**Kick-off: hand-pushed tracked site carrier**

A plant rental firm wants a flat platform cart on two unpowered crawler tracks. Its customers move boards, pumps and cable drums over mud, gravel and loose reinforcing bars, where casters sink. Carts come back dirty, are hosed down, and go out again after a quick repair by the firm's fitters with hand tools. They live outdoors, from light frost to 30 °C.

What it must do:
- Carry 300 kg on the move, and 1,000 kg standing on a level floor.
- Climb a 35 mm step laden, with a run-up of 0.5 m/s, and a 100 mm step empty.
- Need no more than 300 N from one person to keep it rolling, laden, on firm level ground.
- Have a foot-operated parking brake that stays on by itself and holds the 300 kg load on a wet 10 degree ramp, wherever the cart stops. Expect a 500 N stamp on it.
- Have push handles 900 to 1,100 mm above the ground. Each must stand 400 N at its top.

What it must fit:
- An 850 mm door opening, and a hoist cage 1,450 mm long, brakes on.
- A load area of at least 1,050 x 650 mm, no higher than 350 mm.
- The firm's 42.7 mm scaffold tubes, which customers will want to stand upright at the corners as stakes.
- A total mass of 80 kg at most, for van tail lifts.

We expect to sell 100 a year. Works cost should stay under 3,500 euros, tooling apart, and tooling must make sense at that volume.

We have our own sheet-metal, machining and welding shops and an assembly bay. Outside suppliers cover castings, forgings, mouldings in plastic and rubber, extrusions, springs, gears, heat treatment, painting, plating and anodising.

The designer's answer:

**What a step does to one track**

I allow 75 kg for the cart, so 375 kg moves: 3.7 kN. On a step the front edges carry half of it, and if one track arrives first, that track takes all 1.8 kN on one link. I double this for shock in rollers, axles and running surface. The standing tonne is milder for the track, because it spreads over a dozen roller groups.

**Links that carry their own rollers**

A rubber belt over rollers in the frame is the obvious track. With rollers 121 mm apart, a step's edge between two of them would push the belt in; at 10 mm of sag, 1.8 kN needs 5.4 kN of belt tension (1.8 x 60.5 / 20), and idlers and a tensioner to hold it. Plain sliding links need no rollers, but at a friction of 0.2 they cost 740 N of push against the 300 N allowed.

So the track is a chain of 40 hinged acetal pads, 60.5 mm in pitch, whose rollers run on a rail inside the loop. Rollers on every pad would mean 320 of them. The cost aim settles it: every second pad bears a folded steel carrier with two axles and four rollers, 160 in all, and the plain pads hang between.

With an edge under a hinge, the carrier tips about its guide's lip, 11 mm past the middle. The near axle then bears 1.8 x 41.25 / 31 = 2.4 kN. Bought, sealed NATR 8 track rollers are rated 6.1 kN at rest, so even one roller alone has a factor of 2.5, or 1.27 in the shock.

At 1.2 kN a 24 mm roller presses on the rail with about 520 MPa. Mild steel yields under such a line contact at about 420 MPa (1.8 x 235), so strip and end bands are 4 mm wear plate of 450 HB.

**Staying on the rail without a sprocket**

Nothing drives the track, so it needs no sprocket. The rollers follow a closed guide: strip, end band, return rail, end band. An acetal guide on each carrier wall runs 0.75 mm beside the strip, and its lip hooks 3.75 mm over it with 1.5 mm of play. A lifted track sinks by that much and stays on.

The loop is 11 mm longer than its guide. Acetal shrinks about 5 mm over the 2,420 mm loop from 20 to 0 °C, so it does not bind there. The pads' lips butt after about 3 degrees of backward bend, which keeps the chain from folding round a reinforcing bar.

**A nose that meets the step low**

A plain half circle on a track 211 mm high meets a 35 mm edge at 48 degrees. I give the tread a ramp of 135 mm radius, then a tight turn of about 83 mm, centred 128 mm up. The edge is now met at 41 degrees, and a 100 mm edge still lies below the nose's centre.

From rest, 1.8 kN x tan 41° is still about 1.6 kN, more than a person can push. With the run-up, 47 J of motion and a short shove of 500 N over 90 mm give 92 J, against 64 J to raise the front by 35 mm and up to 23 J of rolling drag (250 N).

**Getting the load round the returning track**

The upper run lies between the ground rail and the deck, so the frame must pass it. An arm on one side would twist the rail with 5.0 kN x 56 mm = 280 N m when the tonne stands. Instead, three V-shaped struts rise from each rail to two cheeks outside the track. A bridge closes each V and carries the return rail.

The step's edge bears 106 mm ahead of the end strut's outer stud: 195 N m, or about 95 MPa in the 25 x 25 x 3 tube with the end band welded on. Doubled by shock that leaves S235 a factor of only 1.2, so the tube is S355.

**A brake for any stopping place**

A pawl between pads would let the cart roll up to a pitch before it caught. I use a shoe that presses on the track at the rear nose. Each track has one, since they turn independently.

A solid cam would press harder or softer as pad corners pass, so the cam pushes a striker, and two preloaded die springs push the shoe. They are 118 N/mm each and compressed by 6 + 3.3 mm: 2.2 kN. Springs of 80 N/mm, compressed as far, would press with 1.5 kN, and hold only 520 N of the 640 N that the ramp needs once the facing has lost 2 mm. The rubber facing is 68 mm long, more than a pad, so a corner always lies under it.

At a wet friction of 0.25 both brakes hold at least 1,000 N, against 640 N on the ramp. The cam passes dead centre by 5 degrees and stays on. A toe lifts the pedal, and two polyurethane rings catch it. Screws reached from behind reset the shoe as it wears. With the pedal down, their washers stand 3 to 3.5 mm off the striker when set; at 1.5 mm the shoe is due for resetting.

**The deck**

The deck and its poles come to about 28 kg in aluminium; the same sections in steel would weigh about 80 kg and break the mass limit. Side and end rails share one extrusion. Four planks lie on three cross beams, and the outer two beams take the crawlers' bolts. All four corners have a socket of 43.2 mm bore, for the customer's scaffold tubes or our two 42.4 mm push poles.

**Making a hundred a year**

Frame plates come in hundreds, which does not pay for press tools: they are laser cut and folded, with bends on an inside radius equal to the sheet's thickness. Pads and side guides come to 8,000 a year each, so they are moulded, with draft and even walls. One pad serves both kinds of link. Axles, spacers and posts are turned from bar. Rollers, hinge pins, bearings, springs, bushes and fasteners are bought. There is no motor, so there are no cables or hoses.

**Assembly and repair**

Rail, strip, bands and webs are welded and plated. Struts go on, then the return rail, then the chain in two halves closed by two pins, then cheeks and brake. Eight M8 bolts hold each crawler under the deck.

For a track repair the fitter takes the crawler off and drives out two pins above the low middle of the cheek. The link lifts off, and with its axles drawn, the side guides come out by hand.

**Check against the brief**

- 300 kg moving: missed. The rollers have margin in the shock. The axles' isn't shown: 4.8 kN on one roller bends them with up to 42 N m, or 920 MPa where the drilling for the end screw reaches under it, above the 900 MPa yield of quenched and tempered 42CrMo4. Their drilling, their heat treatment and the load's spread have to be worked out. The pads have no margin: I estimate 36 MPa at 1.8 kN, and a doubled blow on a plain pad's middle reaches acetal's yield. The pad needs a stronger plastic, such as glass-filled polyamide; its strength when wet and its swelling in the loop have to be worked out before the mould is cut, and the new pad is then to be tested.
- 1,000 kg standing: about 0.4 kN an axle. Deck to be proof-loaded. The brakes are not meant to hold this load on a slope.
- Steps, 35 mm laden and 100 mm empty: to be tested. The laden step has little energy to spare and cannot be climbed from rest. If the blow itself costs more than the 5 J left, the ramp must be flatter. Empty, 100 mm takes 0.37 kN x tan 74° = 1.3 kN from rest, so a run-up or a way to lift the nose has to be worked out.
- Push of 300 N: estimated under 250 N, to be tested.
- Ramp: the brake force is enough, with a reserve for wear. When the facing has lost 2 mm, the springs still press with 2 x 118 x 6.5 = 1.53 kN at the worst stopping place, and both brakes hold about 770 N against 640 N. Past 2.5 mm the shoe no longer presses everywhere, so a brake that is never reset could still let a loaded cart run away. This stays open: the brake must take up wear by itself, or its pedal refuse to latch on a worn facing. The facing's wet friction, and the pads' grip on the ramp (0.18 needed), are to be tested.
- 500 N on the pedal: to be tested. Treading should take 350 to 440 N, and lifting off 95 to 140 N. The springs then throw the pedal up with about 6 J; whether its rings catch that for long is to be tested too.
- 400 N on a pole: 80 MPa in the tube, against the 170 MPa yield of 6063-T6: met there; the socket's welds are to be tested.
- Handle height: 992 mm, met.
- Width 762 mm over the bumpers, length 1,310 mm with pedals down: met.
- Load area 1,145 x 750 mm clear of the push poles, 300 mm high: met.
- Scaffold tubes: 0.5 mm of nominal play in all four sockets. The tube's tolerance can use that up, so the fit is open until the bore is set from the firm's largest tubes. In the front two they stand on the cross bolt. The rear two hold the push poles: there the fitter draws the bolt, lifts the pole out and bolts in a scaffold tube, cut to 812 mm and drilled 9 mm through, 13 mm from its foot, with the pole as the pattern. It serves as the handle too: even with a 2 mm wall, 400 N at its top gives 275 N m / 2.5 cm3 = 110 MPa, against the 235 MPa of mild steel.
- Mass: by my estimate the pieces add up to about 71 kg. That is over my budget of 65 kg, but under the limit of 80 kg: met.
- Frost: free at 0 °C by calculation; below that, to be tested.
- Mud, bars and hosing: the rollers are sealed and the steel is plated; a dirty track is still to be tried, and a repair timed.
- Cost: not costed. The works cost against 3,500 euros, and the moulds and dies at 100 carts a year, must be reckoned before release. Carriers on alternate pads, one pad mould, the shared rail section and the laser-cut frame serve it.

The model that follows still has the acetal pads. I will not release it until they, the axles and the brake's wear are settled.

design.py (build123d, millimetres) builds the pieces and their assembly, and ends with product, the parts list, where each made piece names the folder of its shop programs. Part 1 of 2:

FILE: design.py
"""Tracked carrier: two unpowered crawler units with foot brakes, under an aluminium site cart.

It is meant for 300 kg on the move, with steps to 35 (100 when empty), but its acetal pads do not stand the shock of that load yet; laden, it takes a step with a run-up of 0.5 m/s, not from rest.
The cart's 1000 kg holds only at rest, on a level floor.
x runs across the cart, y from the nose to the push poles. Places in the side view are complex numbers, y + z j.
"""
from cmath import phase, rect
from math import cos, degrees, hypot, radians, sin, sqrt, tan

from build123d import *


# ---------------------------------------------------------------- main sizes
MOVING_KG, STANDING_KG = 300, 1000
GAUGE = 480                                    # between the middles of the tracks
UNIT_HEIGHT, TRACK_HEIGHT = 243, 211
DECK_WIDTH, DECK_LENGTH, DECK_TOP = 750, 1200, 300
SHEET, THIN_SHEET, GUIDE_SHEET = 3, 2.5, 4     # the first two are bent on an inside radius of their thickness
PAD_SCREW_HOLE, M5_HOLE, M8_HOLE = 3.9, 5.3, 9
M6_WASHER, M8_WASHER = 1.6, 1.6                # ISO 7089 thicknesses

# ---------------------------------------------------------------- track
PITCH, CARRIERS = 60.5, 20                     # a carrier on every second pad
PADS = 2 * CARRIERS
TRACK_PHASE = 22
HINGE_RANGE = (-3, 55)                                              # backwards and inwards from straight
PAD_WIDTH, PAD_HEIGHT, PAD_GAP, PAD_CHAMFER, PAD_EDGE = 50, 12, 0.4, 1.8, 0.6
PAD_DIMPLE_D, PAD_DIMPLE_DEPTH = 14, 0.4
TREAD, PAD_RIB, PAD_END_WALL, PAD_SLOT, PAD_SLOTS, DRAFT = 3.2, 3.2, 2.4, 1.4, 10, 1  # close ribs: with the moving load, one pad bears 1.8 kN on a step's edge
PIN_D, PIN_Z, PIN_GRIP, PIN_PLAY = 5, 7, 0.1, 0.4                   # the loop is 11 longer than its guide and runs free from 0 to 30: the slack stays in the pins and at the noses
KNUCKLE_R, KNUCKLE_ROOM, KNUCKLE_X, KNUCKLE_PLAY = 4.6, 4.9, 11.5, 0.4
PAD_SCREW_D, PAD_SCREW_LENGTH = 3.5, 10
PAD_PILOT_D, PAD_PILOT_DEPTH, PAD_BOSS_D = 2.7, 8.5, 7.5
PAD_SCREW_X = 1.5 * (PAD_RIB + PAD_SLOT)
CARRIER_WIDTH, CARRIER_LENGTH, CARRIER_FOOT, CARRIER_CROWN = 48, 64, 54, 46
CARRIER_KNEE, CARRIER_SHOULDER, CARRIER_TOP = 21, 42, 53
CARRIER_SLOT, CARRIER_SLOT_REACH = 24, 6.5                          # a slot through the middle of each bend lets mud out
CARRIER_INSIDE = CARRIER_WIDTH - 2 * THIN_SHEET                     # bent to a gauge, 0 to 0.4 open; the axles' screws draw it shut
# On a step's edge one axle bears up to 2.4 kN, and twice that in the shock; each of its two rollers is rated 6.1 kN at rest.
ROLLER_SPAN, ROLLER_Z = 40, 31
ROLLER_D, ROLLER_BORE, ROLLER_WIDTH, ROLLER_FACE = 24, 8, 15, 14    # track roller NATR 8, one under each edge of the running strip
ROLLER_RACE_D, ROLLER_SIDE_D, ROLLER_SIDE, ROLLER_PLAY = 15, 19, 2, 0.2  # its raceway and side washers
AXLE_D, AXLE_HOLE, AXLE_SCREW_LENGTH = 7.95, 8.2, 8                 # a slip fit once plated, for the standing inner rings; it lies in both walls
AXLE_HEAD_D, AXLE_HEAD_HEIGHT = 11.8, 2.75                          # ISO 7380-2 M5, seated on each end of the axle
STUD_PITCH, STUD_Z, STUD_D, STUD_HOLE, STUD_PROUD = 20, 44, 7, 7.2, 1
STUD_CORE_D, STUD_CORE_DEPTH = 3, 4
GUIDE_THICK, GUIDE_LENGTH, GUIDE_CROWN, GUIDE_LEAD_IN = 3, 60, 38, 1.2
GUIDE_BOTTOM, GUIDE_SHOULDER, GUIDE_TOP = 21, 42, 54.5
GUIDE_SPAN = CARRIER_INSIDE - 2 * GUIDE_THICK
SPACER_D, SPACER_BORE, SPACER_LENGTH = 13, 8.4, GUIDE_SPAN - 2 * ROLLER_WIDTH  # cut 0 to 0.2 short
# The rollers alone bear a load anywhere within their 35 x 40 of the pad. On its side edge 1.8 kN leave 0.3 kN for a lip, on its very corner 0.6 kN.
LIP_REACH, LIP_THICK, LIP_PLAY = 4.5, 4.5, 1.5                      # each guide's lip hooks over the running strip: a lifted track sinks only by this play
LIP_LENGTH, LIP_FLAT, LIP_RAMP, LIP_LEAD_IN = 36, 22, 2.5, 1.5

# ---------------------------------------------------------------- crawler frame
RAIL_SIZE, RAIL_WALL, RAIL_LENGTH = 25, 3, 840                      # EN 10219 square tube, with corners of twice its wall
GUIDE_PLAY = 0.75                                                   # a side
STRIP_WIDTH = GUIDE_SPAN - 2 * GUIDE_PLAY                           # running strip and end bands, of wear plate, stand out beyond the tubes
RAIL_Z = ROLLER_Z + ROLLER_D / 2
TUBE_Z = RAIL_Z + GUIDE_SHEET
RAIL_TOP = TUBE_Z + RAIL_SIZE
RETURN_TOP = TRACK_HEIGHT - RAIL_Z
RETURN_WALL = 2                                                     # the same size of tube, thinner
RETURN_Z = RETURN_TOP - RAIL_SIZE
EASE_LENGTH, EASE_ANGLE = 60, 1.5                                   # the rail's ends are eased, so that pads lift without a bump
BAND_LEAD, BAND_GAP, BAND_TAPER = 4.5, 0.2, 15
RAMP_R, RAMP_ANGLE, NOSE_R = 92, 75, 40                             # the rollers' way: up a ramp, a short flat, back over the nose
EASE_START, EASE_WAY = complex(RAIL_LENGTH / 2 - EASE_LENGTH, RAIL_Z), rect(1, radians(EASE_ANGLE))
EASE_RISE = EASE_LENGTH * tan(radians(EASE_ANGLE))
RAMP_CENTRE = EASE_START + complex(EASE_LENGTH + BAND_LEAD, RAMP_R) * EASE_WAY
NOSE_FLAT = (RETURN_TOP - NOSE_R - RAMP_CENTRE.imag + (RAMP_R - NOSE_R) * cos(radians(RAMP_ANGLE))) / sin(radians(RAMP_ANGLE))
NOSE_CENTRE = RAMP_CENTRE + complex(NOSE_FLAT, NOSE_R - RAMP_R) * rect(1, radians(RAMP_ANGLE))
BAND_END, TONGUE, TONGUE_PLAY = 456, 25, 0.25
RAIL_CAP_DRAIN = 3                                                  # the caps leave the tube's floor open
RETURN_LENGTH = 2 * BAND_END - 0.5
STRUT_YS = (-345, 0, 345)
STRUT_LENGTH, STRUT_BOLT_SPAN, STRUT_FOOT, STRUT_SLOPE, STRUT_TOP = 146, 120, 30, 60, 170
WINDOW_FOOT, WINDOW_CROWN, WINDOW_KNEE, WINDOW_RISE, WINDOW_R = 98, 56, 14, 64, 7  # the rise is measured along the slope
STRUT_TIE = 18                                                      # a strip on the rail, from foot to foot
WELD_STUD_LENGTH, WELD_FLANGE_D, WELD_FLANGE_HEIGHT, WELD_STUD_HOLE = 16, 9, 1.2, 10
CHEEK_SPAN, CHEEK_LENGTH, CHEEK_BOTTOM, CHEEK_TOP, CHEEK_BOLT_Z = 116, 1034, 140, 223, 157
CHEEK_CHIN_Y, CHEEK_CHIN_Z = 460, 148
NOTCH_Y, NOTCH_STEP_Z, NOTCH_FLOOR_Y, NOTCH_Z = 372, 200, 312, 188
END_HOLE_Y, END_HOLE_ZS, END_HOLE_D = 505, (160, 190), 8            # reamed, for the brake's dowel sleeves
CHEEK_FLANGE, MOUNT_X, MOUNT_SPAN = 34, 19, 66                      # the flange that bolts to the cart, from the cheek's outer face
STRUT_WIDTH = CHEEK_SPAN - 2 * SHEET
BRIDGE_WIDTH = STRUT_WIDTH - 2 * SHEET
BRIDGE_WINDOW, BRIDGE_WINDOW_SPAN = (50, 18), 58
CLINCH_HOLE, CLINCH_GRIP, CLINCH_SHANK = 10.5, 0.1, 2.2             # M8 clinch nut
CLINCH_D, CLINCH_HEIGHT = 12.7, 5.5
BOLT_YS = [y + side * STRUT_BOLT_SPAN / 2 for y in STRUT_YS for side in (-1, 1)]

# ---------------------------------------------------------------- brake
# A roller cam pushes a striker, and two preloaded springs push the shoe: 2 to 2.25 kN wherever the track has stopped.
# Wet (friction 0.25), both brakes hold 1000 N; the moving load needs 640 N on 10 degrees, and has 770 N when the facings have lost 2.
# The two spring posts set the shoe, when it is fitted and as it wears: with the pedal down, a key from behind turns each by its screw
# until its washer stands 3 to 3.5 off the striker; at 1.5 it is due again. The springs' friction on posts and striker keeps the setting.
# Treading takes 350 to 440 N, lifting off 95 to 140 N. Past dead centre the springs throw the pedal up, and two buffers catch it.
BRACKET_FRONT, BRACKET_BACK, BRACKET_TOP = 493, 660, 216
BRACKET_HEEL_Z, BRACKET_BACK_Z, BRACKET_SHOULDER_Y, BRACKET_SHOULDER_Z = 179, 198, 627, 222
JOGGLE_Y, JOGGLE_ANGLE, BRACKET_SPAN = 521, 60, 65                  # the brackets step in, to pass the deck's corner plates
SLEEVE_D, SLEEVE_BORE, SLEEVE_LENGTH, SLEEVE_CHAMFER = 7.95, 6.2, 5.6, 0.4  # a hollow dowel round each M6 bolt takes the shear
SHAFT_D, GROOVE_WIDTH, GROOVE_DEPTH = 12, 2, 1.6                    # the groove takes the spring's hook
BUFFER_WIDTH, BUFFER_PLAY, BUFFER_SEAT_D, BUFFER_GRIP = 8, 0.4, 11, 0.4  # 90 Shore A, each stretched into a seat of the stop bar
END_THREAD, END_PITCH, END_DRILL_D, END_TAP_DEPTH, END_DRILL_DEPTH = 5, 0.8, 4.2, 10, 13  # M5 in both ends of the shafts and of the roller axles
END_CHAMFER = 0.4
# Places in the brake are complex numbers from the nose's centre: outward along the shoe's slide, and upward across it.
BRAKE_ANGLE = 30                                                    # the slide points at the nose's centre from so far above level
FACING_R, FACING_THICK, FACING_WIDTH, FACING_LENGTH, FACING_EDGE = 84, 9, 48, 68, 2  # 90 Shore A; longer than a pad
FACING_POCKET_D, FACING_POCKET_DEPTH = 14, 3.5                      # room for the tips of the spring posts
FACING_GAP = 7                                                      # released; the guides' lips let the track stand off by about 3
SHOE_SHEET, SLIDE_WIDTH, SLIDE_CORNER = 10, BRACKET_SPAN - 1, 12
SHOE_BOTTOM, STRIKER_BOTTOM, STRIKER_TOP = -42.5, -28, 33
EAR_V, EAR_HEIGHT, EAR_REACH, EAR_PLAY, EAR_OVERRUN = -10, 10, 5, 0.4, 1  # shoe and striker run by their ears in a slot in each bracket
PRESS_D, PRESS_BORE, PRESS_FREE, PRESS_FITTED = 25, 12.5, 32, 26    # ISO 10243 die springs, 118 N/mm each, good for 12 of travel
PRESS_VS, PRESS_TRAVEL, PRESS_STOP = (-16, 20), 3.3, 5              # so far they give when the brake is on, and at most
POST_D, POST_NECK_D, POST_CHAMFER, POST_HOLE, POST_FLANGE = 12.2, 9.6, 0.3, 10, 2.5
POST_SCREW, POST_PITCH, POST_SCREW_LENGTH = 6, 1, 16                # the striker's screws, locked in the posts
POST_DRILL_D, POST_TAP_DEPTH, POST_DRILL_DEPTH = 5, 16, 19
SET_THREAD, SET_PITCH, SET_DRILL_D = 12, 1, 11                      # each post's stem, free to turn in the shoe
STEM_LENGTH, STEM_CHAMFER, STEM_RELIEF, STEM_RELIEF_D = 13, 0.8, 2, 10.5
SET_BACK, SET_AHEAD = 2, 4                                          # so far they move the shoe from where it is drawn
CAM_THROW, PEDAL_TRAVEL, OVER_CENTRE, CAM_COLLAR = 24, 66, 5, 14
CAM_ROLLER_D, CAM_ROLLER_BORE, CAM_ROLLER_WIDTH = 26, 10, 8         # two bearings 6000 roll on the striker
CAM_BAR_D, CAM_SEAT_D, CAM_BORE, CAM_SCREW_LENGTH = 13, 9.97, 6.1, 50  # a slip fit once plated
CAM_BAR_SHORT = 0.2                                                 # so that the screw clamps the inner rings
PEDAL_REACH, PEDAL_RISE, PEDAL_NECK, PEDAL_SADDLE = 75, 66, 20, 6.5  # the tread, from its pivot
PEDAL_HUB_R, PEDAL_BOSS_R, CAM_HOLE = 15, 9, 6.4
TREAD_D, TREAD_WALL, TREAD_LENGTH, TREAD_KNURL, TREAD_CHAMFER = 21.3, 2.6, 110, 30, 1  # DN 15 tube
HUB_D, HUB_WALL, HUB_HOLE = 17.2, 2.3, 17.4                         # DN 10 tube
BUSH_D, BUSH_LENGTH, BUSH_FLANGE_D, BUSH_FLANGE, BUSH_GRIP, BUSH_PLAY = 14, 9, 20, 1, 0.06, 0.08  # ISO 3547 sizes
STOP_R, STOP_ANGLE, STOP_HORN = 37, -68, 42                         # the stop bar, from the pedal's pivot
PEDAL_OVERRUN = 16                                                  # so far the lifted pedal can swing on into its buffers
SPRING_WIRE, SPRING_D, SPRING_FREE = 1.4, 12, 62                    # 1 N/mm and 8 N wound in: 34 N released, 43 N on
HOOK_HOLE, HOOK_WEB = 7, 3
BRAKE_WAY = rect(1, radians(BRAKE_ANGLE))
SHOE_FRONT = FACING_R + FACING_GAP + FACING_THICK
SHOE_BACK = SHOE_FRONT + SHOE_SHEET
POST_LENGTH, POST_SHOULDER = POST_FLANGE + PRESS_FITTED + GUIDE_SHEET, POST_FLANGE + PRESS_FITTED - PRESS_STOP
PRESS_SEAT = SHOE_BACK + SET_BACK + POST_FLANGE
STRIKER_BACK = SHOE_BACK + SET_BACK + POST_LENGTH
CAM_ARM = -rect(CAM_THROW, radians(PEDAL_TRAVEL - OVER_CENTRE))
STROKE = CAM_THROW + CAM_ARM.real
PEDAL_PIVOT = complex(STRIKER_BACK + CAM_ROLLER_D / 2 - CAM_ARM.real, 0)
STOP_CENTRE = PEDAL_PIVOT + rect(STOP_R, radians(STOP_ANGLE))
TREAD_ARM = rect(PEDAL_REACH, radians(PEDAL_RISE - BRAKE_ANGLE))
CAM_WIDTH = CAM_COLLAR + 2 * CAM_ROLLER_WIDTH
ARM_X = CAM_WIDTH / 2 + M6_WASHER
BUFFER_D, BUFFER_SPAN = round(2 * abs(STOP_CENTRE - PEDAL_PIVOT - CAM_ARM) - CAM_ROLLER_D, 1), CAM_COLLAR + CAM_ROLLER_WIDTH
HUB_LENGTH = SLIDE_WIDTH - 2 * BUSH_FLANGE
HOOK_V = SHOE_BOTTOM + HOOK_WEB + HOOK_HOLE / 2
HOOK_R = SPRING_D / 2 - SPRING_WIRE
FRONT_HOOK = complex(SHOE_FRONT + sqrt(HOOK_R**2 - (HOOK_WEB / 2) ** 2), SHOE_BOTTOM + HOOK_WEB / 2)  # its centre
SPRING_WAY = rect(1, phase(STOP_CENTRE - FRONT_HOOK))
SPRING_START = FRONT_HOOK - HOOK_R * SPRING_WAY
SPRING_LENGTH = abs(STOP_CENTRE - SPRING_START) + SHAFT_D / 2 - GROOVE_DEPTH  # inside its hooks

# ---------------------------------------------------------------- cart
DECK_DEPTH = DECK_TOP - UNIT_HEIGHT
DECK_WALL, SOCKET_SIZE, DECK_GAP = 2.2, 58, 0.5
CORNER_INSET = SHEET + SOCKET_SIZE / 2
CORNER_X, CORNER_Y = DECK_WIDTH / 2 - CORNER_INSET, DECK_LENGTH / 2 - CORNER_INSET
CORNER_HEIGHT, WING, WING_FOOT, CORNER_CHAMFER = 125, 110, 72, 20
CORNER_Z = DECK_TOP - CORNER_HEIGHT
SOCKET_BORE = 43.2                                                  # takes DN 32 tube and 42.7 scaffold tube
SOCKET_BACK_CHAMFER, SOCKET_VOID_D, SOCKET_VOID_X = 8, 8, 21.5
SOCKET_CHAMFER = CORNER_CHAMFER - SHEET * (2 - sqrt(2))
BUMPER_THICK, BUMPER_LEG, BUMPER_R, BUMPER_BEVEL, BUMPER_HOLE = 6, 56, 20, 4, 18
LOCK_HEIGHT, LOCK_THREAD, LOCK_PITCH, LOCK_LENGTH = 13, 8, 1.25, 70  # the cross bolt, tapped into the socket's far wall
WING_RIVETS, WING_RIVET_DROPS = (71, 95), (13, 40)                  # from the corner, and from the top
RIVET_D, RIVET_HOLE, RIVET_GRIP = 4.8, 4.9, SHEET + DECK_WALL
RIVET_HEAD_HOLE = 5.6                                               # in beams and corner plates, to meet the welded frame's holes
SIDE_RAIL_LENGTH, END_RAIL_LENGTH = 2 * CORNER_Y - SOCKET_SIZE, 2 * CORNER_X - SOCKET_SIZE
PLANK_LENGTH = SIDE_RAIL_LENGTH - 2 * DECK_GAP
PLANKS, PLANK_RIBS, PLANK_RIB_WIDTH, PLANK_RIB_HEIGHT = 4, 8, 4, 1
PLANK_PITCH = END_RAIL_LENGTH / PLANKS
PLANK_XS = [(k - (PLANKS - 1) / 2) * PLANK_PITCH for k in range(PLANKS)]
PLANK_RIVET_X = 39
BEAM_Y, BEAM_LENGTH, BEAM_WIDTH, BEAM_CROWN, BEAM_FLOOR = 430, 700, 170, 124, 4
BEAM_LIP, BEAM_WEB, BEAM_GROOVE, BEAM_GROOVE_DEPTH = 14, 2.5, 11, 4
BEAM_RIB, BEAM_RIB_DEPTH, BEAM_RIB_SLOT = 9, 8, 3                   # a slotted rib under the middle of the top
BEAM_SLIT, BEAM_ACCESS = 36, 13.5                                   # the floor is open along its middle; the nuts are pressed in through the top
BEAM_YS = (-BEAM_Y, 0, BEAM_Y)
BEAM_HEIGHT = UNIT_HEIGHT - CHEEK_TOP
BEAM_RIVET_Y, RAIL_RIVET_X = 72, 335
BEAM_RIVET_XS = [side * x for side in (-1, 1) for x in (*(p + PLANK_RIVET_X for p in PLANK_XS if p > 0), RAIL_RIVET_X)]
BEAM_RIVET_YS = [y + side * BEAM_RIVET_Y for y in BEAM_YS for side in (-1, 1)]
MOUNT_XS = [side * GAUGE / 2 + half * (CHEEK_SPAN / 2 + MOUNT_X) for side in (1, -1) for half in (1, -1)]
POLE_D, POLE_WALL, POLE_LENGTH = 42.4, 3, 812                       # DN 32 tube
POLE_CHAMFER = 0.8
CAP_D, CAP_HEIGHT, CAP_EDGE = 44, 5, 3
PLUG_SQUEEZE, PLUG_LENGTH, PLUG_WALL, PLUG_LEAD_IN = 0.8, 15, 4.5, 1.5  # bought tube plugs, in poles and treads

FROM_BASE = (Align.CENTER, Align.CENTER, Align.MIN)
FROM_TOP = (Align.CENTER, Align.CENTER, Align.MAX)


# ---------------------------------------------------------------- sketches that several pieces use
def xy(place):
    return (place.real, place.imag)


def mirrored(half):
    """An outline that is the same left and right, from its right half."""
    return [*half, *((-u, v) for u, v in reversed(half))]


def folded(middle_line, thickness, plane):
    """The section of a folded sheet, from the corners of its middle line."""
    with BuildSketch(plane) as section:
        with BuildLine():
            FilletPolyline(*middle_line, radius=1.5 * thickness)
        trace(line_width=thickness)
    return section.sketch


def channel(width, base, top, thickness):
    """The section of a folded U that opens upward."""
    side = (width - thickness) / 2
    return folded([(-side, top), (-side, base + thickness / 2), (side, base + thickness / 2), (side, top)], thickness, Plane.XZ)


def box_section(width, height, wall, corner):
    """A rectangular tube that lies along y on z = 0."""
    with BuildSketch(Plane.XZ) as section:
        with Locations((0, height / 2)):
            RectangleRounded(width, height, corner)
            RectangleRounded(width - 2 * wall, height - 2 * wall, max(corner - wall, 1), mode=Mode.SUBTRACT)
    return section.sketch


def nose_points(inset, start):
    """Where straights and arcs meet on the rollers' way round an end, or so far inside it, from a start on the eased run; about the end of the lower rail."""
    ramp_end = rect(1, radians(RAMP_ANGLE - 90))
    points = [EASE_START + complex(start + BAND_GAP, inset) * EASE_WAY, *(RAMP_CENTRE + (RAMP_R - inset) * way for way in (-1j * EASE_WAY, ramp_end)),
              *(NOSE_CENTRE + (NOSE_R - inset) * way for way in (ramp_end, 1j)), complex(BAND_END, RETURN_TOP - inset)]
    return [xy(point - RAIL_LENGTH / 2) for point in points]


def nose_line(inset, start):
    points = nose_points(inset, start)
    with BuildLine() as line:
        Line(*points[0:2])
        RadiusArc(*points[1:3], inset - RAMP_R)
        Line(*points[2:4])
        RadiusArc(*points[3:5], inset - NOSE_R)
        Line(*points[4:6])
    return line.line


def near(shapes, *places):
    """Those corners of a sketch that lie at the places."""
    return [v for v in shapes if any(hypot(v.X - u, v.Y - w) < 0.01 for u, w in places)]


# ---------------------------------------------------------------- track pieces
def pad_section():
    """The pad seen along the track: a chamfered tread, and draft above it."""
    side = PAD_WIDTH / 2
    with BuildSketch(Plane.XZ) as section:
        Polygon(*mirrored([(side - PAD_CHAMFER, 0), (side, PAD_CHAMFER), (side - (PAD_HEIGHT - PAD_CHAMFER) * tan(radians(DRAFT)), PAD_HEIGHT)]), align=None)
    return section.sketch


def knuckle_gaps(end):
    """The gaps beside the knuckles, seen along the track: one in the fork (end 1), two beside the tongue (end -1)."""
    low = KNUCKLE_X + end * KNUCKLE_PLAY / 2
    high = low + end * (PAD_HEIGHT + 1) * tan(radians(DRAFT))
    with BuildSketch(Plane.XZ) as gaps:
        if end < 0:
            with Locations((0, (PAD_HEIGHT + 1) / 2)):
                Rectangle(PAD_WIDTH + 2, PAD_HEIGHT + 1)
        Polygon(*mirrored([(low, 0), (high, PAD_HEIGHT + 1)]), align=None, mode=Mode.ADD if end > 0 else Mode.SUBTRACT)
    return gaps.sketch


def make_pad():
    """One link of the track. Its tread lips butt on the next pad's if the chain is bent backwards."""
    pin, lip = PITCH / 2, (PITCH - PAD_GAP) / 2
    heel = (lip, PIN_Z - sqrt(KNUCKLE_R**2 - (PAD_GAP / 2) ** 2))
    with BuildPart() as pad:
        with BuildSketch(Plane.YZ):
            with BuildLine():
                Polyline((0, 0), (lip - PAD_EDGE, 0), (lip, PAD_EDGE), heel)
                ThreePointArc(heel, (pin + KNUCKLE_R, PIN_Z), (pin, PIN_Z + KNUCKLE_R))
                Polyline((pin, PIN_Z + KNUCKLE_R), (pin - KNUCKLE_R, PAD_HEIGHT), (0, PAD_HEIGHT))
                mirror(about=Plane.YZ)
            make_face()
        extrude(amount=PAD_WIDTH / 2 + 1, both=True)
        extrude(pad_section(), amount=PITCH, both=True, mode=Mode.INTERSECT)
        for end in (1, -1):  # room for the next pad's knuckles
            with BuildPart(mode=Mode.SUBTRACT):
                with BuildSketch(Plane.YZ):
                    with BuildLine():
                        floor, wall = (end * pin, PIN_Z - KNUCKLE_ROOM), (end * (pin - KNUCKLE_ROOM), PIN_Z)
                        RadiusArc(floor, wall, end * KNUCKLE_ROOM)
                        Polyline(wall, (wall[0] - end * 0.7, PAD_HEIGHT + 1), (end * PITCH, PAD_HEIGHT + 1), (end * PITCH, floor[1]), floor)
                    make_face()
                extrude(amount=PAD_WIDTH, both=True)
                extrude(knuckle_gaps(end), amount=PITCH, both=True, mode=Mode.INTERSECT)
        with BuildSketch(Plane.XY.offset(PAD_HEIGHT)):  # cored out between ribs
            for end in (1, -1):
                for k in range(PAD_SLOTS // 2):
                    x = (k + 0.5) * (PAD_RIB + PAD_SLOT)
                    start = (PAD_BOSS_D if x == PAD_SCREW_X else PAD_RIB) / 2
                    reach = pin - KNUCKLE_ROOM - (0 if end * (x - KNUCKLE_X) > PAD_RIB else PAD_END_WALL)
                    with Locations((0, end * (start + reach) / 2)), GridLocations(2 * x, 0, 2, 1):
                        Rectangle(PAD_SLOT, reach - start)
        extrude(amount=TREAD - PAD_HEIGHT, taper=0.6 * DRAFT, mode=Mode.SUBTRACT)
        with Locations((PAD_SCREW_X, 0, PAD_HEIGHT), (-PAD_SCREW_X, 0, PAD_HEIGHT)):
            Cone(PAD_PILOT_D / 2 - PAD_PILOT_DEPTH * tan(radians(DRAFT / 2)), PAD_PILOT_D / 2 + 0.02, PAD_PILOT_DEPTH, align=FROM_TOP, mode=Mode.SUBTRACT)
        for y, bore in ((-pin, PIN_D - PIN_GRIP), (pin, PIN_D + PIN_PLAY)):
            with Locations((0, y, PIN_Z)):
                Cylinder(bore / 2, PAD_WIDTH + 2, rotation=(0, 90, 0), mode=Mode.SUBTRACT)
        Cone(PAD_DIMPLE_D / 2, PAD_DIMPLE_D / 2 - 2, PAD_DIMPLE_DEPTH, align=FROM_BASE, mode=Mode.SUBTRACT)
    return pad.part


def make_carrier():
    """A folded U on the back of a pad: it holds two axles and two side guides."""
    with BuildPart() as carrier:
        extrude(channel(CARRIER_WIDTH, PAD_HEIGHT, CARRIER_TOP, THIN_SHEET), amount=CARRIER_LENGTH / 2 + 1, both=True)
        with BuildSketch(Plane.YZ) as side:
            foot, full = CARRIER_FOOT / 2, CARRIER_LENGTH / 2
            Polygon(*mirrored([(foot, 0), (foot, PAD_HEIGHT + 2 * THIN_SHEET + 1), (full, CARRIER_KNEE), (full, CARRIER_SHOULDER), (CARRIER_CROWN / 2, CARRIER_TOP)]), align=None)
            fillet([v for v in side.vertices() if v.Y > CARRIER_KNEE], 4)
        extrude(amount=CARRIER_WIDTH, both=True, mode=Mode.INTERSECT)
        with Locations((0, 0, PAD_HEIGHT)), GridLocations(CARRIER_WIDTH, 0, 2, 1):
            Box(2 * CARRIER_SLOT_REACH, CARRIER_SLOT, 2 * CARRIER_SLOT_REACH, mode=Mode.SUBTRACT)
        with BuildSketch(Plane.YZ):
            with Locations((0, ROLLER_Z)), GridLocations(ROLLER_SPAN, 0, 2, 1):
                Circle(AXLE_HOLE / 2)
            with Locations((0, STUD_Z)), GridLocations(STUD_PITCH, 0, 3, 1):
                Circle(STUD_HOLE / 2)
        extrude(amount=CARRIER_WIDTH, both=True, mode=Mode.SUBTRACT)
        with GridLocations(2 * PAD_SCREW_X, 0, 2, 1):
            Hole(PAD_SCREW_HOLE / 2)
    return carrier.part


def make_side_guide():
    """Rubs on the edge of the running strip and hooks over it. Three studs in the carrier's wall and both axles bear it,
    and the rollers' side washers hold it flat against that wall: with the axles drawn, it comes out by hand."""
    with BuildPart() as guide:
        with BuildSketch() as outline:
            half = [(GUIDE_LENGTH / 2, GUIDE_BOTTOM), (GUIDE_LENGTH / 2, GUIDE_SHOULDER), (GUIDE_CROWN / 2, GUIDE_TOP)]
            Polygon(*mirrored([(y, z - STUD_Z) for y, z in half]), align=None)
            fillet(outline.vertices(), 3)
        extrude(amount=-GUIDE_THICK)
        chamfer(guide.faces().sort_by(Axis.Z)[0].edges(), GUIDE_LEAD_IN)
        with BuildSketch(Plane.XY.offset(-GUIDE_THICK)):
            with Locations((0, TUBE_Z + LIP_PLAY - STUD_Z)):
                Polygon(*mirrored([(LIP_FLAT / 2, 0), (LIP_LENGTH / 2, LIP_RAMP), (LIP_LENGTH / 2, LIP_THICK)]), align=None)
        extrude(amount=-LIP_REACH, taper=DRAFT)
        with BuildSketch(Plane.XZ):
            end, tip = LIP_LENGTH / 2, -GUIDE_THICK - LIP_REACH
            Polygon((end - 2 * LIP_LEAD_IN, tip), (end, tip), (end, tip + LIP_LEAD_IN), align=None)
            mirror(about=Plane.YZ)
        extrude(amount=GUIDE_LENGTH, both=True, mode=Mode.SUBTRACT)
        with GridLocations(STUD_PITCH, 0, 3, 1):
            Cylinder(STUD_D / 2, THIN_SHEET + STUD_PROUD, align=FROM_BASE)
        chamfer(guide.edges().group_by(Axis.Z)[-1], STUD_PROUD)
        with Locations((0, 0, -GUIDE_THICK)), GridLocations(STUD_PITCH, 0, 3, 1):
            Cone(STUD_CORE_D / 2, STUD_CORE_D / 2 - STUD_CORE_DEPTH * tan(radians(2 * DRAFT)), STUD_CORE_DEPTH, align=FROM_BASE, mode=Mode.SUBTRACT)
        with Locations((0, ROLLER_Z - STUD_Z)), GridLocations(ROLLER_SPAN, 0, 2, 1):
            Hole(AXLE_HOLE / 2)
    return guide.part


def tapped_hole(d, drill_d, tap_depth, drill_depth):
    """Half the section of a blind thread, as radius and depth."""
    return [(0, 0), (d / 2, 0), (d / 2, tap_depth), (drill_d / 2, tap_depth), (drill_d / 2, drill_depth), (0, drill_depth + 0.3 * drill_d)]


def tapped_bar(d, length):
    """A round bar with a thread in each end."""
    hole = tapped_hole(END_THREAD, END_DRILL_D, END_TAP_DEPTH, END_DRILL_DEPTH)
    with BuildPart() as bar:
        Cylinder(d / 2, length, align=FROM_BASE)
        chamfer(bar.edges().filter_by(GeomType.CIRCLE), END_CHAMFER)
        with BuildSketch(Plane.XZ):
            Polygon(*hole, align=None)
            Polygon(*[(r, length - z) for r, z in reversed(hole)], align=None)
        revolve(axis=Axis.Z, mode=Mode.SUBTRACT)
    return bar.part


def make_roller_axle():
    """Runs through both walls of the carrier, both guides, two rollers and their spacer."""
    return tapped_bar(AXLE_D, CARRIER_WIDTH)


def bush(outside, bore, length):
    with BuildPart() as ring:
        Cylinder(outside / 2, length, align=FROM_BASE)
        Hole(bore / 2)
    return ring.part


def make_roller_spacer():
    return bush(SPACER_D, SPACER_BORE, SPACER_LENGTH)


# ---------------------------------------------------------------- crawler frame pieces
def make_lower_rail():
    with BuildPart() as rail:
        extrude(box_section(RAIL_SIZE, RAIL_SIZE, RAIL_WALL, 2 * RAIL_WALL), amount=RAIL_LENGTH / 2, both=True)
        with BuildSketch(Plane.YZ):
            Polygon((EASE_START.real, 0), (RAIL_LENGTH / 2, 0), (RAIL_LENGTH / 2, EASE_RISE), align=None)
            mirror(about=Plane.YZ)
        extrude(amount=RAIL_SIZE, both=True, mode=Mode.SUBTRACT)
    return rail.part


def make_running_strip():
    """Lies under the lower rail, from band to band: the rollers run on its underside, and the guides' lips pass over its edges."""
    with BuildPart() as strip:
        Box(STRIP_WIDTH, 2 * EASE_START.real, GUIDE_SHEET, align=FROM_BASE)
    return strip.part


def make_return_rail():
    with BuildPart() as rail:
        extrude(box_section(RAIL_SIZE, RAIL_SIZE, RETURN_WALL, 2 * RETURN_WALL), amount=RETURN_LENGTH / 2, both=True)
    return rail.part


def make_end_band():
    """The rollers run on it round an end of the frame. Its top end tapers to the return rail, and leads the guides on."""
    end = BAND_END - RAIL_LENGTH / 2
    with BuildPart() as band:
        with BuildSketch(Plane.YZ):
            with BuildLine():
                add(nose_line(GUIDE_SHEET / 2, 0))
            trace(line_width=GUIDE_SHEET)
        extrude(amount=STRIP_WIDTH / 2, both=True)
        with BuildSketch(Plane.XY.offset(RETURN_TOP)):
            Polygon((RAIL_SIZE / 2, end), (STRIP_WIDTH / 2, end), (STRIP_WIDTH / 2, end + BAND_TAPER), align=None)
            mirror(about=Plane.YZ)
        extrude(amount=-GUIDE_SHEET, mode=Mode.SUBTRACT)
    return band.part


def make_rail_cap():
    """Closes an end of the lower rail astride the web's tongue, and steadies the web against twist."""
    height = RAIL_SIZE - RAIL_WALL - RAIL_CAP_DRAIN
    with BuildPart() as cap:
        with BuildSketch(Plane.XZ) as outline:
            with Locations((0, RAIL_SIZE)):
                Rectangle(RAIL_SIZE, height, align=(Align.CENTER, Align.MAX))
            fillet(outline.vertices().group_by(Axis.Y)[-1], 2 * RAIL_WALL)
            with Locations((0, RAIL_SIZE - RAIL_WALL)):
                Rectangle(GUIDE_SHEET + TONGUE_PLAY, height, align=(Align.CENTER, Align.MAX), mode=Mode.SUBTRACT)
        extrude(amount=THIN_SHEET, dir=(0, 1, 0))
    return cap.part


def make_end_web():
    """Carries the band. Its tongue goes through the cap into the lower rail, and the return rail lies on its ledge."""
    floor, roof = TUBE_Z + RAIL_WALL + TONGUE_PLAY, RAIL_TOP - RAIL_WALL - TONGUE_PLAY
    start, *_, end = nose_points(GUIDE_SHEET, EASE_LENGTH)
    with BuildPart() as web:
        with BuildSketch(Plane.YZ):
            with BuildLine():
                add(nose_line(GUIDE_SHEET, EASE_LENGTH))
                Polyline(end, (end[0], RETURN_Z), (THIN_SHEET, RETURN_Z), (THIN_SHEET, roof), (3 - TONGUE, roof), (-TONGUE, roof - 1), (-TONGUE, floor + 1), (3 - TONGUE, floor), (start[0], floor), start)
            make_face()
        extrude(amount=GUIDE_SHEET / 2, both=True)
    return web.part


def make_strut():
    """A folded V: two feet on the lower rail, and a flange against each cheek."""
    foot, side = STRUT_FOOT / 2 - SHEET / 2 * tan(radians(STRUT_SLOPE / 2)), (STRUT_WIDTH - SHEET) / 2
    half = [(foot, SHEET / 2), (side, SHEET / 2 + (side - foot) * tan(radians(STRUT_SLOPE))), (side, STRUT_TOP - RAIL_TOP)]
    with BuildPart() as strut:
        extrude(folded([*((-x, z) for x, z in reversed(half)), *half], SHEET, Plane.XZ), amount=STRUT_LENGTH / 2, both=True)
        with BuildSketch():
            with GridLocations(STRUT_TIE + STRUT_FOOT, 0, 2, 1):
                RectangleRounded(STRUT_FOOT, WINDOW_FOOT, SHEET / 2)
        extrude(amount=WINDOW_KNEE / 2, mode=Mode.SUBTRACT)
        for way in (1, -1):
            slope = Plane((way * STRUT_FOOT / 2, 0, 0), x_dir=(0, way, 0), z_dir=(way * sin(radians(STRUT_SLOPE)), 0, -cos(radians(STRUT_SLOPE))))
            with BuildSketch(slope) as window:
                Polygon(*mirrored([(WINDOW_FOOT / 2, 0), (WINDOW_FOOT / 2, WINDOW_KNEE), (WINDOW_CROWN / 2, WINDOW_RISE)]), align=None)
                fillet([v for v in window.vertices() if v.Y > 1], WINDOW_R)
            extrude(amount=2 * SHEET, both=True, mode=Mode.SUBTRACT)
        with GridLocations(0, STRUT_BOLT_SPAN, 1, 2):
            Hole(WELD_STUD_HOLE / 2)
        with BuildSketch(Plane.YZ):
            with Locations((0, CHEEK_BOLT_Z - RAIL_TOP)), GridLocations(STRUT_BOLT_SPAN, 0, 2, 1):
                Circle(M8_HOLE / 2)
        extrude(amount=STRUT_WIDTH, both=True, mode=Mode.SUBTRACT)
    return strut.part


def make_bridge():
    """Closes the top of a strut and carries the return rail; the cheek bolts go into its clinch nuts."""
    with BuildPart() as bridge:
        extrude(channel(BRIDGE_WIDTH, -THIN_SHEET, STRUT_TOP - RETURN_Z, THIN_SHEET), amount=STRUT_LENGTH / 2, both=True)
        with BuildSketch():  # mud falls through
            with GridLocations(BRIDGE_WINDOW_SPAN, 0, 2, 1):
                SlotOverall(*BRIDGE_WINDOW, rotation=90)
        extrude(amount=-THIN_SHEET, mode=Mode.SUBTRACT)
        with BuildSketch(Plane.YZ):
            with Locations((0, CHEEK_BOLT_Z - RETURN_Z)), GridLocations(STRUT_BOLT_SPAN, 0, 2, 1):
                Circle(CLINCH_HOLE / 2)
        extrude(amount=BRIDGE_WIDTH, both=True, mode=Mode.SUBTRACT)
    return bridge.part


def make_cheek():
    """The long side plate, with its outer face at x = 0. Its raised ends are folded out and bolted under the cart."""
    end, top = CHEEK_LENGTH / 2, CHEEK_TOP - SHEET / 2
    with BuildPart() as cheek:
        extrude(folded([(-SHEET / 2, CHEEK_BOTTOM), (-SHEET / 2, top), (CHEEK_FLANGE, top)], SHEET, Plane.XZ), amount=end + 1, both=True)
        with BuildSketch(Plane.YZ) as side:
            Polygon(*mirrored([(CHEEK_CHIN_Y, CHEEK_BOTTOM), (end, CHEEK_CHIN_Z), (end, CHEEK_TOP + 1), (NOTCH_Y, CHEEK_TOP + 1), (NOTCH_Y, NOTCH_STEP_Z), (NOTCH_FLOOR_Y, NOTCH_Z)]), align=None)
            fillet(near(side.vertices(), *mirrored([(CHEEK_CHIN_Y, CHEEK_BOTTOM), (NOTCH_FLOOR_Y, NOTCH_Z)])), 100)
            fillet(near(side.vertices(), *mirrored([(end, CHEEK_CHIN_Z)])), 10)
            fillet(near(side.vertices(), *mirrored([(NOTCH_Y, NOTCH_STEP_Z)])), 3)
            with Locations(*[(y, CHEEK_BOLT_Z) for y in BOLT_YS]):
                Circle(M8_HOLE / 2, mode=Mode.SUBTRACT)
            with Locations(*mirrored([(END_HOLE_Y, z) for z in END_HOLE_ZS])):
                Circle(END_HOLE_D / 2, mode=Mode.SUBTRACT)
        extrude(amount=CHEEK_FLANGE + 1, both=True, mode=Mode.INTERSECT)
        fillet(cheek.edges().filter_by(Axis.Z).group_by(Axis.X)[-1], 5)
        with Locations((MOUNT_X, BEAM_Y, CHEEK_TOP), (MOUNT_X, -BEAM_Y, CHEEK_TOP)), GridLocations(0, MOUNT_SPAN, 1, 2):
            Hole(M8_HOLE / 2, SHEET)
    return cheek.part


# ---------------------------------------------------------------- brake pieces
def in_side_view(place):
    """Where a place in the brake lies."""
    return NOSE_CENTRE + place * BRAKE_WAY


def make_right_bracket():
    """Dowelled and bolted outside the rear end of a cheek; behind the cheek it steps inward, guides the shoe and carries both shafts."""
    outer, inner = (CHEEK_SPAN + SHEET) / 2, (BRACKET_SPAN + SHEET) / 2
    step = JOGGLE_Y + (outer - inner) / tan(radians(JOGGLE_ANGLE))
    line = [(outer, BRACKET_FRONT - 1), (outer, JOGGLE_Y), (inner, step), (inner, BRACKET_BACK + 1)]
    slot_from, slot_to = SHOE_FRONT - STROKE - SET_AHEAD - EAR_OVERRUN, STRIKER_BACK + EAR_OVERRUN
    with BuildPart() as bracket:
        extrude(folded([(x, y - END_HOLE_Y) for x, y in line], SHEET, Plane.XY), amount=UNIT_HEIGHT, dir=(0, 0, 1))
        with BuildSketch(Plane.YZ) as outline:
            with Locations((-END_HOLE_Y, 0)):
                Polygon((BRACKET_FRONT, CHEEK_BOTTOM), (step + 2 * SHEET, CHEEK_BOTTOM), (BRACKET_BACK, BRACKET_HEEL_Z), (BRACKET_BACK, BRACKET_BACK_Z),
                        (BRACKET_SHOULDER_Y, BRACKET_SHOULDER_Z), (step + 2 * SHEET, BRACKET_TOP), (BRACKET_FRONT, BRACKET_TOP), align=None)
            fillet(outline.vertices(), 6)
            with Locations(*[(0, z) for z in END_HOLE_ZS]):
                Circle(END_HOLE_D / 2, mode=Mode.SUBTRACT)
            with Locations(*[xy(in_side_view(centre) - END_HOLE_Y) for centre in (PEDAL_PIVOT, STOP_CENTRE)]):
                Circle(M5_HOLE / 2, mode=Mode.SUBTRACT)
            with Locations(xy(in_side_view(complex((slot_from + slot_to) / 2, EAR_V)) - END_HOLE_Y)):
                Rectangle(slot_to - slot_from, EAR_HEIGHT + EAR_PLAY, rotation=BRAKE_ANGLE, mode=Mode.SUBTRACT)
        extrude(amount=CHEEK_SPAN, mode=Mode.INTERSECT)
    return bracket.part


def make_left_bracket():
    with BuildPart() as bracket:
        add(make_right_bracket())
        mirror(about=Plane.YZ, mode=Mode.REPLACE)
    return bracket.part


def make_dowel_sleeve():
    """Lies half in the cheek and half in the bracket, between the bolt's washers."""
    with BuildPart() as sleeve:
        Cylinder(SLEEVE_D / 2, SLEEVE_LENGTH, align=FROM_BASE)
        chamfer(sleeve.edges().sort_by(Axis.Z)[-1], SLEEVE_CHAMFER)
        Hole(SLEEVE_BORE / 2)
    return sleeve.part


def make_brake_shaft():
    """Ties the brackets together: the pedal's pivot, and its stop, with a seat for each buffer."""
    with BuildPart() as shaft:
        add(tapped_bar(SHAFT_D, BRACKET_SPAN))
        with BuildSketch(Plane.XZ):
            with Locations((SHAFT_D / 2, BRACKET_SPAN / 2)):
                Rectangle(2 * GROOVE_DEPTH, GROOVE_WIDTH)
                with GridLocations(0, BUFFER_SPAN, 1, 2):
                    Rectangle(SHAFT_D - BUFFER_SEAT_D, BUFFER_WIDTH + BUFFER_PLAY)
        revolve(axis=Axis.Z, mode=Mode.SUBTRACT)
    return shaft.part


def make_pedal_buffer():
    """A ring on the stop bar: a cam roller lands on it when the pedal flies up, and rests on it."""
    return bush(BUFFER_D, BUFFER_SEAT_D - BUFFER_GRIP, BUFFER_WIDTH)


def slide_outline(bottom, top, hole):
    """A plate that slides between the brackets, with an ear in each one's slot and a hole at each die spring."""
    side, tip, low, high = SLIDE_WIDTH / 2, SLIDE_WIDTH / 2 + EAR_REACH, EAR_V - EAR_HEIGHT / 2, EAR_V + EAR_HEIGHT / 2
    with BuildSketch(Plane.XZ) as outline:
        Polygon(*mirrored([(side - SLIDE_CORNER, bottom), (side, min(bottom + SLIDE_CORNER, low - 3)), (side, low), (tip, low), (tip, high), (side, high), (side, top)]), align=None)
        fillet(near(outline.vertices(), *mirrored([(tip, low), (tip, high), (side, top)])), 1.5)
        with Locations(*[(0, v) for v in PRESS_VS]):
            Circle(hole / 2, mode=Mode.SUBTRACT)
    return outline.sketch


def make_brake_shoe():
    """Its back lies on y = 0. It is tapped for the spring posts, the facing is bonded to its front, and the return spring hooks through its foot."""
    with BuildPart() as shoe:
        extrude(slide_outline(SHOE_BOTTOM, FACING_LENGTH / 2, SET_THREAD), amount=SHOE_SHEET, dir=(0, -1, 0))
        with Locations((0, 0, HOOK_V)):
            Cylinder(HOOK_HOLE / 2, 2 * SHOE_SHEET, rotation=(90, 0, 0), mode=Mode.SUBTRACT)
    return shoe.part


def make_striker():
    """The cam's rollers run on its back, at y = 0. It slides on the necks of the spring posts."""
    with BuildPart() as striker:
        extrude(slide_outline(STRIKER_BOTTOM, STRIKER_TOP, POST_HOLE), amount=GUIDE_SHEET, dir=(0, -1, 0))
    return striker.part


def make_spring_post():
    """A die spring stands on its flange. Its length sets the preload, and its shoulder ends the striker's travel; it turns with its screw.
    Its threaded stem sets the shoe, and keeps it square when a pad's corner bears off its middle."""
    with BuildPart() as post:
        Cylinder(POST_NECK_D / 2, POST_LENGTH, align=FROM_BASE)
        chamfer(post.edges().sort_by(Axis.Z)[-1], POST_CHAMFER)
        Cylinder(POST_D / 2, POST_SHOULDER, align=FROM_BASE)
        Cylinder(PRESS_D / 2, POST_FLANGE, align=FROM_BASE)
        Cylinder(STEM_RELIEF_D / 2, STEM_RELIEF, align=FROM_TOP)
        with Locations((0, 0, -STEM_RELIEF)):
            Cylinder(SET_THREAD / 2, STEM_LENGTH - STEM_RELIEF, align=FROM_TOP)
        chamfer(post.edges().sort_by(Axis.Z)[0], STEM_CHAMFER)
        with BuildSketch(Plane.XZ):
            hole = tapped_hole(POST_SCREW, POST_DRILL_D, POST_TAP_DEPTH, POST_DRILL_DEPTH)
            Polygon(*[(r, POST_LENGTH - z) for r, z in reversed(hole)], align=None)
        revolve(axis=Axis.Z, mode=Mode.SUBTRACT)
    return post.part


def make_brake_facing():
    """Hollowed to the way of the pads' corners round the nose: one or two of them always lie under it."""
    with BuildPart() as facing:
        with BuildSketch(Plane.YZ) as section:
            Rectangle(2 * FACING_THICK, FACING_LENGTH, align=(Align.MAX, Align.CENTER))
            with Locations((-FACING_THICK - FACING_R, 0)):
                Circle(FACING_R, mode=Mode.SUBTRACT)
            fillet(section.vertices().group_by(Axis.X)[0], FACING_EDGE)
        extrude(amount=FACING_WIDTH / 2, both=True)
        with BuildSketch(Plane.XZ), Locations(*[(0, v) for v in PRESS_VS]):
            Circle(FACING_POCKET_D / 2)
        extrude(amount=FACING_POCKET_DEPTH, mode=Mode.SUBTRACT)
    return facing.part


def make_cam_bar():
    """A bush with a collar and a seat for each cam roller, clamped between the pedal's arms."""
    collar, end = CAM_COLLAR / 2, CAM_WIDTH / 2 - CAM_BAR_SHORT
    with BuildPart() as bar:
        Cylinder(CAM_SEAT_D / 2, 2 * end)
        chamfer(bar.edges().filter_by(GeomType.CIRCLE), 0.5)
        Cylinder(CAM_BAR_D / 2, 2 * collar)
        Hole(CAM_BORE / 2)
    return bar.part


def make_pedal_arm():
    """About the pedal's pivot. The stop bar lies in its notch: one flank ends the treading, the other backs up the buffers. The tread is welded into the saddle at its tip."""
    off, on, flank = rect(1, radians(STOP_ANGLE - PEDAL_OVERRUN)), rect(1, radians(STOP_ANGLE + PEDAL_TRAVEL)), SHAFT_D / 2
    inner, way = STOP_R - 2 * flank, TREAD_ARM / PEDAL_REACH
    notch = [complex(STOP_HORN, -flank) * off, complex(inner, -flank) * off, complex(inner, flank) * on, complex(STOP_HORN, flank) * on]
    tip = [complex(PEDAL_REACH - PEDAL_SADDLE, side * PEDAL_NECK / 2) * way for side in (-1, 1)]
    boss = [CAM_ARM * complex(1 + PEDAL_BOSS_R / CAM_THROW, side * PEDAL_BOSS_R / CAM_THROW) for side in (-1, 1)]
    back = complex(-PEDAL_HUB_R / 2, PEDAL_HUB_R) * way
    with BuildPart() as arm:
        with BuildSketch(Plane.YZ) as outline:
            Polygon(*map(xy, [*notch, *tip, back, *boss]), align=None)
            fillet(near(outline.vertices(), *map(xy, notch)), 2)
            fillet(near(outline.vertices(), *map(xy, [back, *boss])), PEDAL_BOSS_R - 2)
            for centre, d in ((0j, HUB_HOLE), (CAM_ARM, CAM_HOLE), (TREAD_ARM, TREAD_D)):
                with Locations(xy(centre)):
                    Circle(d / 2, mode=Mode.SUBTRACT)
        extrude(amount=GUIDE_SHEET / 2, both=True)
    return arm.part

def make_pedal_hub():
    """Reamed through for the bushes, after welding."""
    return bush(HUB_D, BUSH_D, HUB_LENGTH)


def make_brake_pedal():
    """A round tread, knurled at both ends: it is trodden down to brake, and lifted with the toe to let go."""
    with BuildPart() as tread:
        add(bush(TREAD_D, TREAD_D - 2 * TREAD_WALL, TREAD_LENGTH))
        chamfer(tread.edges().filter_by(GeomType.CIRCLE).group_by(SortBy.RADIUS)[-1], TREAD_CHAMFER)
    return tread.part


# ---------------------------------------------------------------- cart pieces
def beam_section():
    """A grooved top with a middle rib and lipped brims, under the rails and planks; two legs, whose feet take the crawlers' bolts."""
    crown, brim, under = BEAM_CROWN / 2, BEAM_WIDTH / 2, BEAM_HEIGHT - SHEET
    with BuildSketch(Plane.YZ) as section:
        Polygon(*mirrored([(crown, 0), (crown, under), (brim - SHEET, under), (brim - SHEET, BEAM_HEIGHT - BEAM_LIP), (brim, BEAM_HEIGHT - BEAM_LIP), (brim, BEAM_HEIGHT)]), align=None)
        Polygon(*mirrored([(BEAM_SLIT / 2, 0), (BEAM_SLIT / 2, BEAM_FLOOR), (crown - SHEET, BEAM_FLOOR), (crown - SHEET, BEAM_HEIGHT - BEAM_WEB)]), align=None, mode=Mode.SUBTRACT)
        with Locations((0, BEAM_HEIGHT)), GridLocations(MOUNT_SPAN, 0, 2, 1):
            Rectangle(BEAM_GROOVE + 2 * BEAM_WEB, BEAM_GROOVE_DEPTH + BEAM_WEB, align=(Align.CENTER, Align.MAX))
            Rectangle(BEAM_GROOVE, BEAM_GROOVE_DEPTH, align=(Align.CENTER, Align.MAX), mode=Mode.SUBTRACT)
        with Locations((0, BEAM_HEIGHT)):
            Rectangle(BEAM_RIB, BEAM_RIB_DEPTH, align=(Align.CENTER, Align.MAX))
        with Locations((0, BEAM_HEIGHT - BEAM_WEB)):
            Rectangle(BEAM_RIB_SLOT, BEAM_RIB_DEPTH, align=(Align.CENTER, Align.MAX), mode=Mode.SUBTRACT)
        fillet(section.vertices(), 0.8)
    return section.sketch


def make_cross_beam():
    with BuildPart() as beam:
        extrude(beam_section(), amount=BEAM_LENGTH / 2, both=True)
        with Locations(*[(x, 0) for x in BEAM_RIVET_XS]), GridLocations(0, 2 * BEAM_RIVET_Y, 1, 2):
            Hole(RIVET_HEAD_HOLE / 2)
        with Locations(*[(x, 0, BEAM_HEIGHT) for x in MOUNT_XS]), GridLocations(0, MOUNT_SPAN, 1, 2):
            Hole(CLINCH_HOLE / 2)
            Hole(BEAM_ACCESS / 2, BEAM_HEIGHT / 2)
    return beam.part


def rail_section():
    return box_section(SOCKET_SIZE, DECK_DEPTH, DECK_WALL, 2)


def wing_holes(length):
    """Where the corner plates are riveted to the outer wall (+x) of a deck rail."""
    return [(SOCKET_SIZE / 2, end * (length / 2 + SOCKET_SIZE + SHEET - along), DECK_DEPTH - drop) for end in (1, -1) for along in WING_RIVETS for drop in WING_RIVET_DROPS]


def deck_rail(length, floor_holes):
    with BuildPart() as rail:
        extrude(rail_section(), amount=length / 2, both=True)
        with Locations(*wing_holes(length)):
            Cylinder(RIVET_HOLE / 2, 4 * DECK_WALL, rotation=(0, 90, 0), mode=Mode.SUBTRACT)
        for y in floor_holes:
            with Locations((RAIL_RIVET_X - CORNER_X, y)):
                Cylinder(RIVET_HOLE / 2, 4 * DECK_WALL, mode=Mode.SUBTRACT)
    return rail.part


def make_side_rail():
    return deck_rail(SIDE_RAIL_LENGTH, BEAM_RIVET_YS)


def make_end_rail():
    return deck_rail(END_RAIL_LENGTH, [])


def plank_section():
    """Two cells under a ribbed top."""
    width, height = PLANK_PITCH - DECK_GAP, DECK_DEPTH - PLANK_RIB_HEIGHT
    cell = (width - 3 * DECK_WALL) / 2
    with BuildSketch(Plane.XZ) as section:
        with Locations((0, height / 2)):
            RectangleRounded(width, height, 2)
            with GridLocations(cell + DECK_WALL, 0, 2, 1):
                RectangleRounded(cell, height - 2 * DECK_WALL, 1, mode=Mode.SUBTRACT)
        with Locations((0, height + PLANK_RIB_HEIGHT / 2)), GridLocations(PLANK_PITCH / PLANK_RIBS, 0, PLANK_RIBS, 1):
            Trapezoid(PLANK_RIB_WIDTH, PLANK_RIB_HEIGHT, 45)
    return section.sketch


def make_plank():
    with BuildPart() as plank:
        extrude(plank_section(), amount=PLANK_LENGTH / 2, both=True)
        with Locations(*[(PLANK_RIVET_X, y) for y in BEAM_RIVET_YS]):
            Cylinder(RIVET_HOLE / 2, 4 * DECK_WALL, mode=Mode.SUBTRACT)
    return plank.part


def make_corner_plate():
    """Wraps the corner of the deck, about the middle of its pole socket; its two wings are riveted to the rails."""
    middle, tip, foot = CORNER_INSET - SHEET / 2, CORNER_INSET - WING, CORNER_INSET - WING_FOOT
    bend = middle - (CORNER_CHAMFER + SOCKET_CHAMFER) / 2
    with BuildPart() as plate:
        extrude(folded([(middle, tip), (middle, bend), (bend, middle), (tip, middle)], SHEET, Plane.XY), amount=CORNER_HEIGHT, dir=(0, 0, 1))
        for wing in (Plane.YZ, Plane.XZ):
            with BuildSketch(wing):
                Polygon((tip, 0), (foot, 0), (tip, CORNER_HEIGHT - DECK_DEPTH), align=None)
                with Locations(*[(CORNER_INSET - along, CORNER_HEIGHT - drop) for along in WING_RIVETS for drop in WING_RIVET_DROPS]):
                    Circle(RIVET_HEAD_HOLE / 2)
            extrude(amount=CORNER_INSET, both=True, mode=Mode.SUBTRACT)
        with Locations(Plane((0, 0, LOCK_HEIGHT), z_dir=(1, 1, 0))):
            Cylinder(M8_HOLE / 2, 2 * SOCKET_SIZE, mode=Mode.SUBTRACT)
    return plate.part


def socket_section():
    half = SOCKET_SIZE / 2
    with BuildSketch() as section:
        Polygon((half, -half), (half, half - SOCKET_CHAMFER), (half - SOCKET_CHAMFER, half), (-half, half), (-half, SOCKET_BACK_CHAMFER - half), (SOCKET_BACK_CHAMFER - half, -half), align=None)
        fillet(section.vertices(), SHEET)
        Circle(SOCKET_BORE / 2, mode=Mode.SUBTRACT)
        with Locations((SOCKET_VOID_X, -SOCKET_VOID_X), (-SOCKET_VOID_X, SOCKET_VOID_X)):
            Circle(SOCKET_VOID_D / 2, mode=Mode.SUBTRACT)
    return section.sketch


def make_pole_socket():
    with BuildPart() as socket:
        extrude(socket_section(), amount=CORNER_HEIGHT)
        with Locations(Plane((0, 0, LOCK_HEIGHT), z_dir=(1, 1, 0))):
            Cylinder(M8_HOLE / 2, SOCKET_SIZE, align=FROM_BASE, mode=Mode.SUBTRACT)
            Cylinder(LOCK_THREAD / 2, SOCKET_SIZE, align=FROM_TOP, mode=Mode.SUBTRACT)
    return socket.part


def make_bumper():
    """Covers the corner plate; the corner points along +y."""
    face, out, end = CORNER_INSET, CORNER_INSET + BUMPER_THICK, CORNER_INSET - BUMPER_LEG
    inside = [(face - CORNER_CHAMFER, face), (face, face - CORNER_CHAMFER)]
    with BuildPart() as bumper:
        with BuildSketch(Plane.XY.rotated((0, 0, 45))) as section:
            Polygon((face, end), (out, end + BUMPER_BEVEL), (out, out), (end + BUMPER_BEVEL, out), (end, face), *inside, align=None)
            fillet(near(section.vertices(), (out, out)), BUMPER_R)
            fillet(near(section.vertices(), *inside), 2 * SHEET)
        extrude(amount=CORNER_HEIGHT)
        with Locations((0, 0, LOCK_HEIGHT)):
            Cylinder(BUMPER_HOLE / 2, 2 * SOCKET_SIZE, rotation=(90, 0, 0), mode=Mode.SUBTRACT)
    return bumper.part


def make_pole():
    with BuildPart() as pole:
        add(bush(POLE_D, POLE_D - 2 * POLE_WALL, POLE_LENGTH))
        chamfer(pole.edges().group_by(Axis.Z)[0], POLE_CHAMFER)  # the foot stays open, as a drain
        with Locations((0, 0, LOCK_HEIGHT)):
            Cylinder(M8_HOLE / 2, 2 * POLE_D, rotation=(90, 0, 0), mode=Mode.SUBTRACT)
    return pole.part


# ---------------------------------------------------------------- bought parts
def hexagon(across_flats):
    with BuildSketch() as section:
        RegularPolygon(across_flats / 2, 6, major_radius=False)
    return section.sketch


def hex_bolt(d, length, across_flats, head):
    with BuildPart() as bolt:
        extrude(hexagon(across_flats), amount=head)
        Cylinder(d / 2, length, align=FROM_TOP)
    return bolt.part


def lock_nut(d, across_flats, body, height):
    with BuildPart() as nut:
        extrude(hexagon(across_flats), amount=body)
        Cylinder(0.45 * across_flats, height, align=FROM_BASE)
        Hole(d / 2)
    return nut.part


def round_head_screw(d, length, head_d, head, key):
    with BuildPart() as screw:
        with BuildSketch(Plane.XZ):
            with BuildLine():
                Polyline((0.2 * head_d, head), (0, head), (0, -length), (d / 2, -length), (d / 2, 0), (head_d / 2, 0), (head_d / 2, 0.15 * head))
                RadiusArc((head_d / 2, 0.15 * head), (0.2 * head_d, head), -0.6 * head_d)
            make_face()
        revolve(axis=Axis.Z)
        extrude(Pos(0, 0, head) * hexagon(key), amount=-0.6 * head, mode=Mode.SUBTRACT)
    return screw.part


def flanged_screw():
    with BuildPart() as screw:
        add(round_head_screw(END_THREAD, AXLE_SCREW_LENGTH, 0.8 * AXLE_HEAD_D, AXLE_HEAD_HEIGHT, 3))
        Cylinder(AXLE_HEAD_D / 2, 1, align=FROM_BASE)
    return screw.part


def roller_inner_ring():
    """About the roller's middle, with its side washers; needles and seals are left out"""
    with BuildPart() as ring:
        Cylinder(ROLLER_RACE_D / 2 - ROLLER_PLAY, ROLLER_WIDTH)
        with Locations(*[(0, 0, side * (ROLLER_WIDTH - ROLLER_SIDE) / 2) for side in (1, -1)]):
            Cylinder(ROLLER_SIDE_D / 2, ROLLER_SIDE)
        Hole(ROLLER_BORE / 2)
    return ring.part


def roller_outer_ring():
    with BuildPart() as ring:
        Cylinder(ROLLER_D / 2, ROLLER_FACE)
        Hole(ROLLER_RACE_D / 2)
        with Locations(*[(0, 0, side * ROLLER_WIDTH / 2) for side in (1, -1)]):
            Cylinder(ROLLER_SIDE_D / 2 + ROLLER_PLAY, 2 * (ROLLER_SIDE + ROLLER_PLAY), mode=Mode.SUBTRACT)
    return ring.part


def dowel(d, length):
    with BuildPart() as pin:
        Cylinder(d / 2, length, align=FROM_BASE)
        chamfer(pin.edges().filter_by(GeomType.CIRCLE), 0.5)
    return pin.part
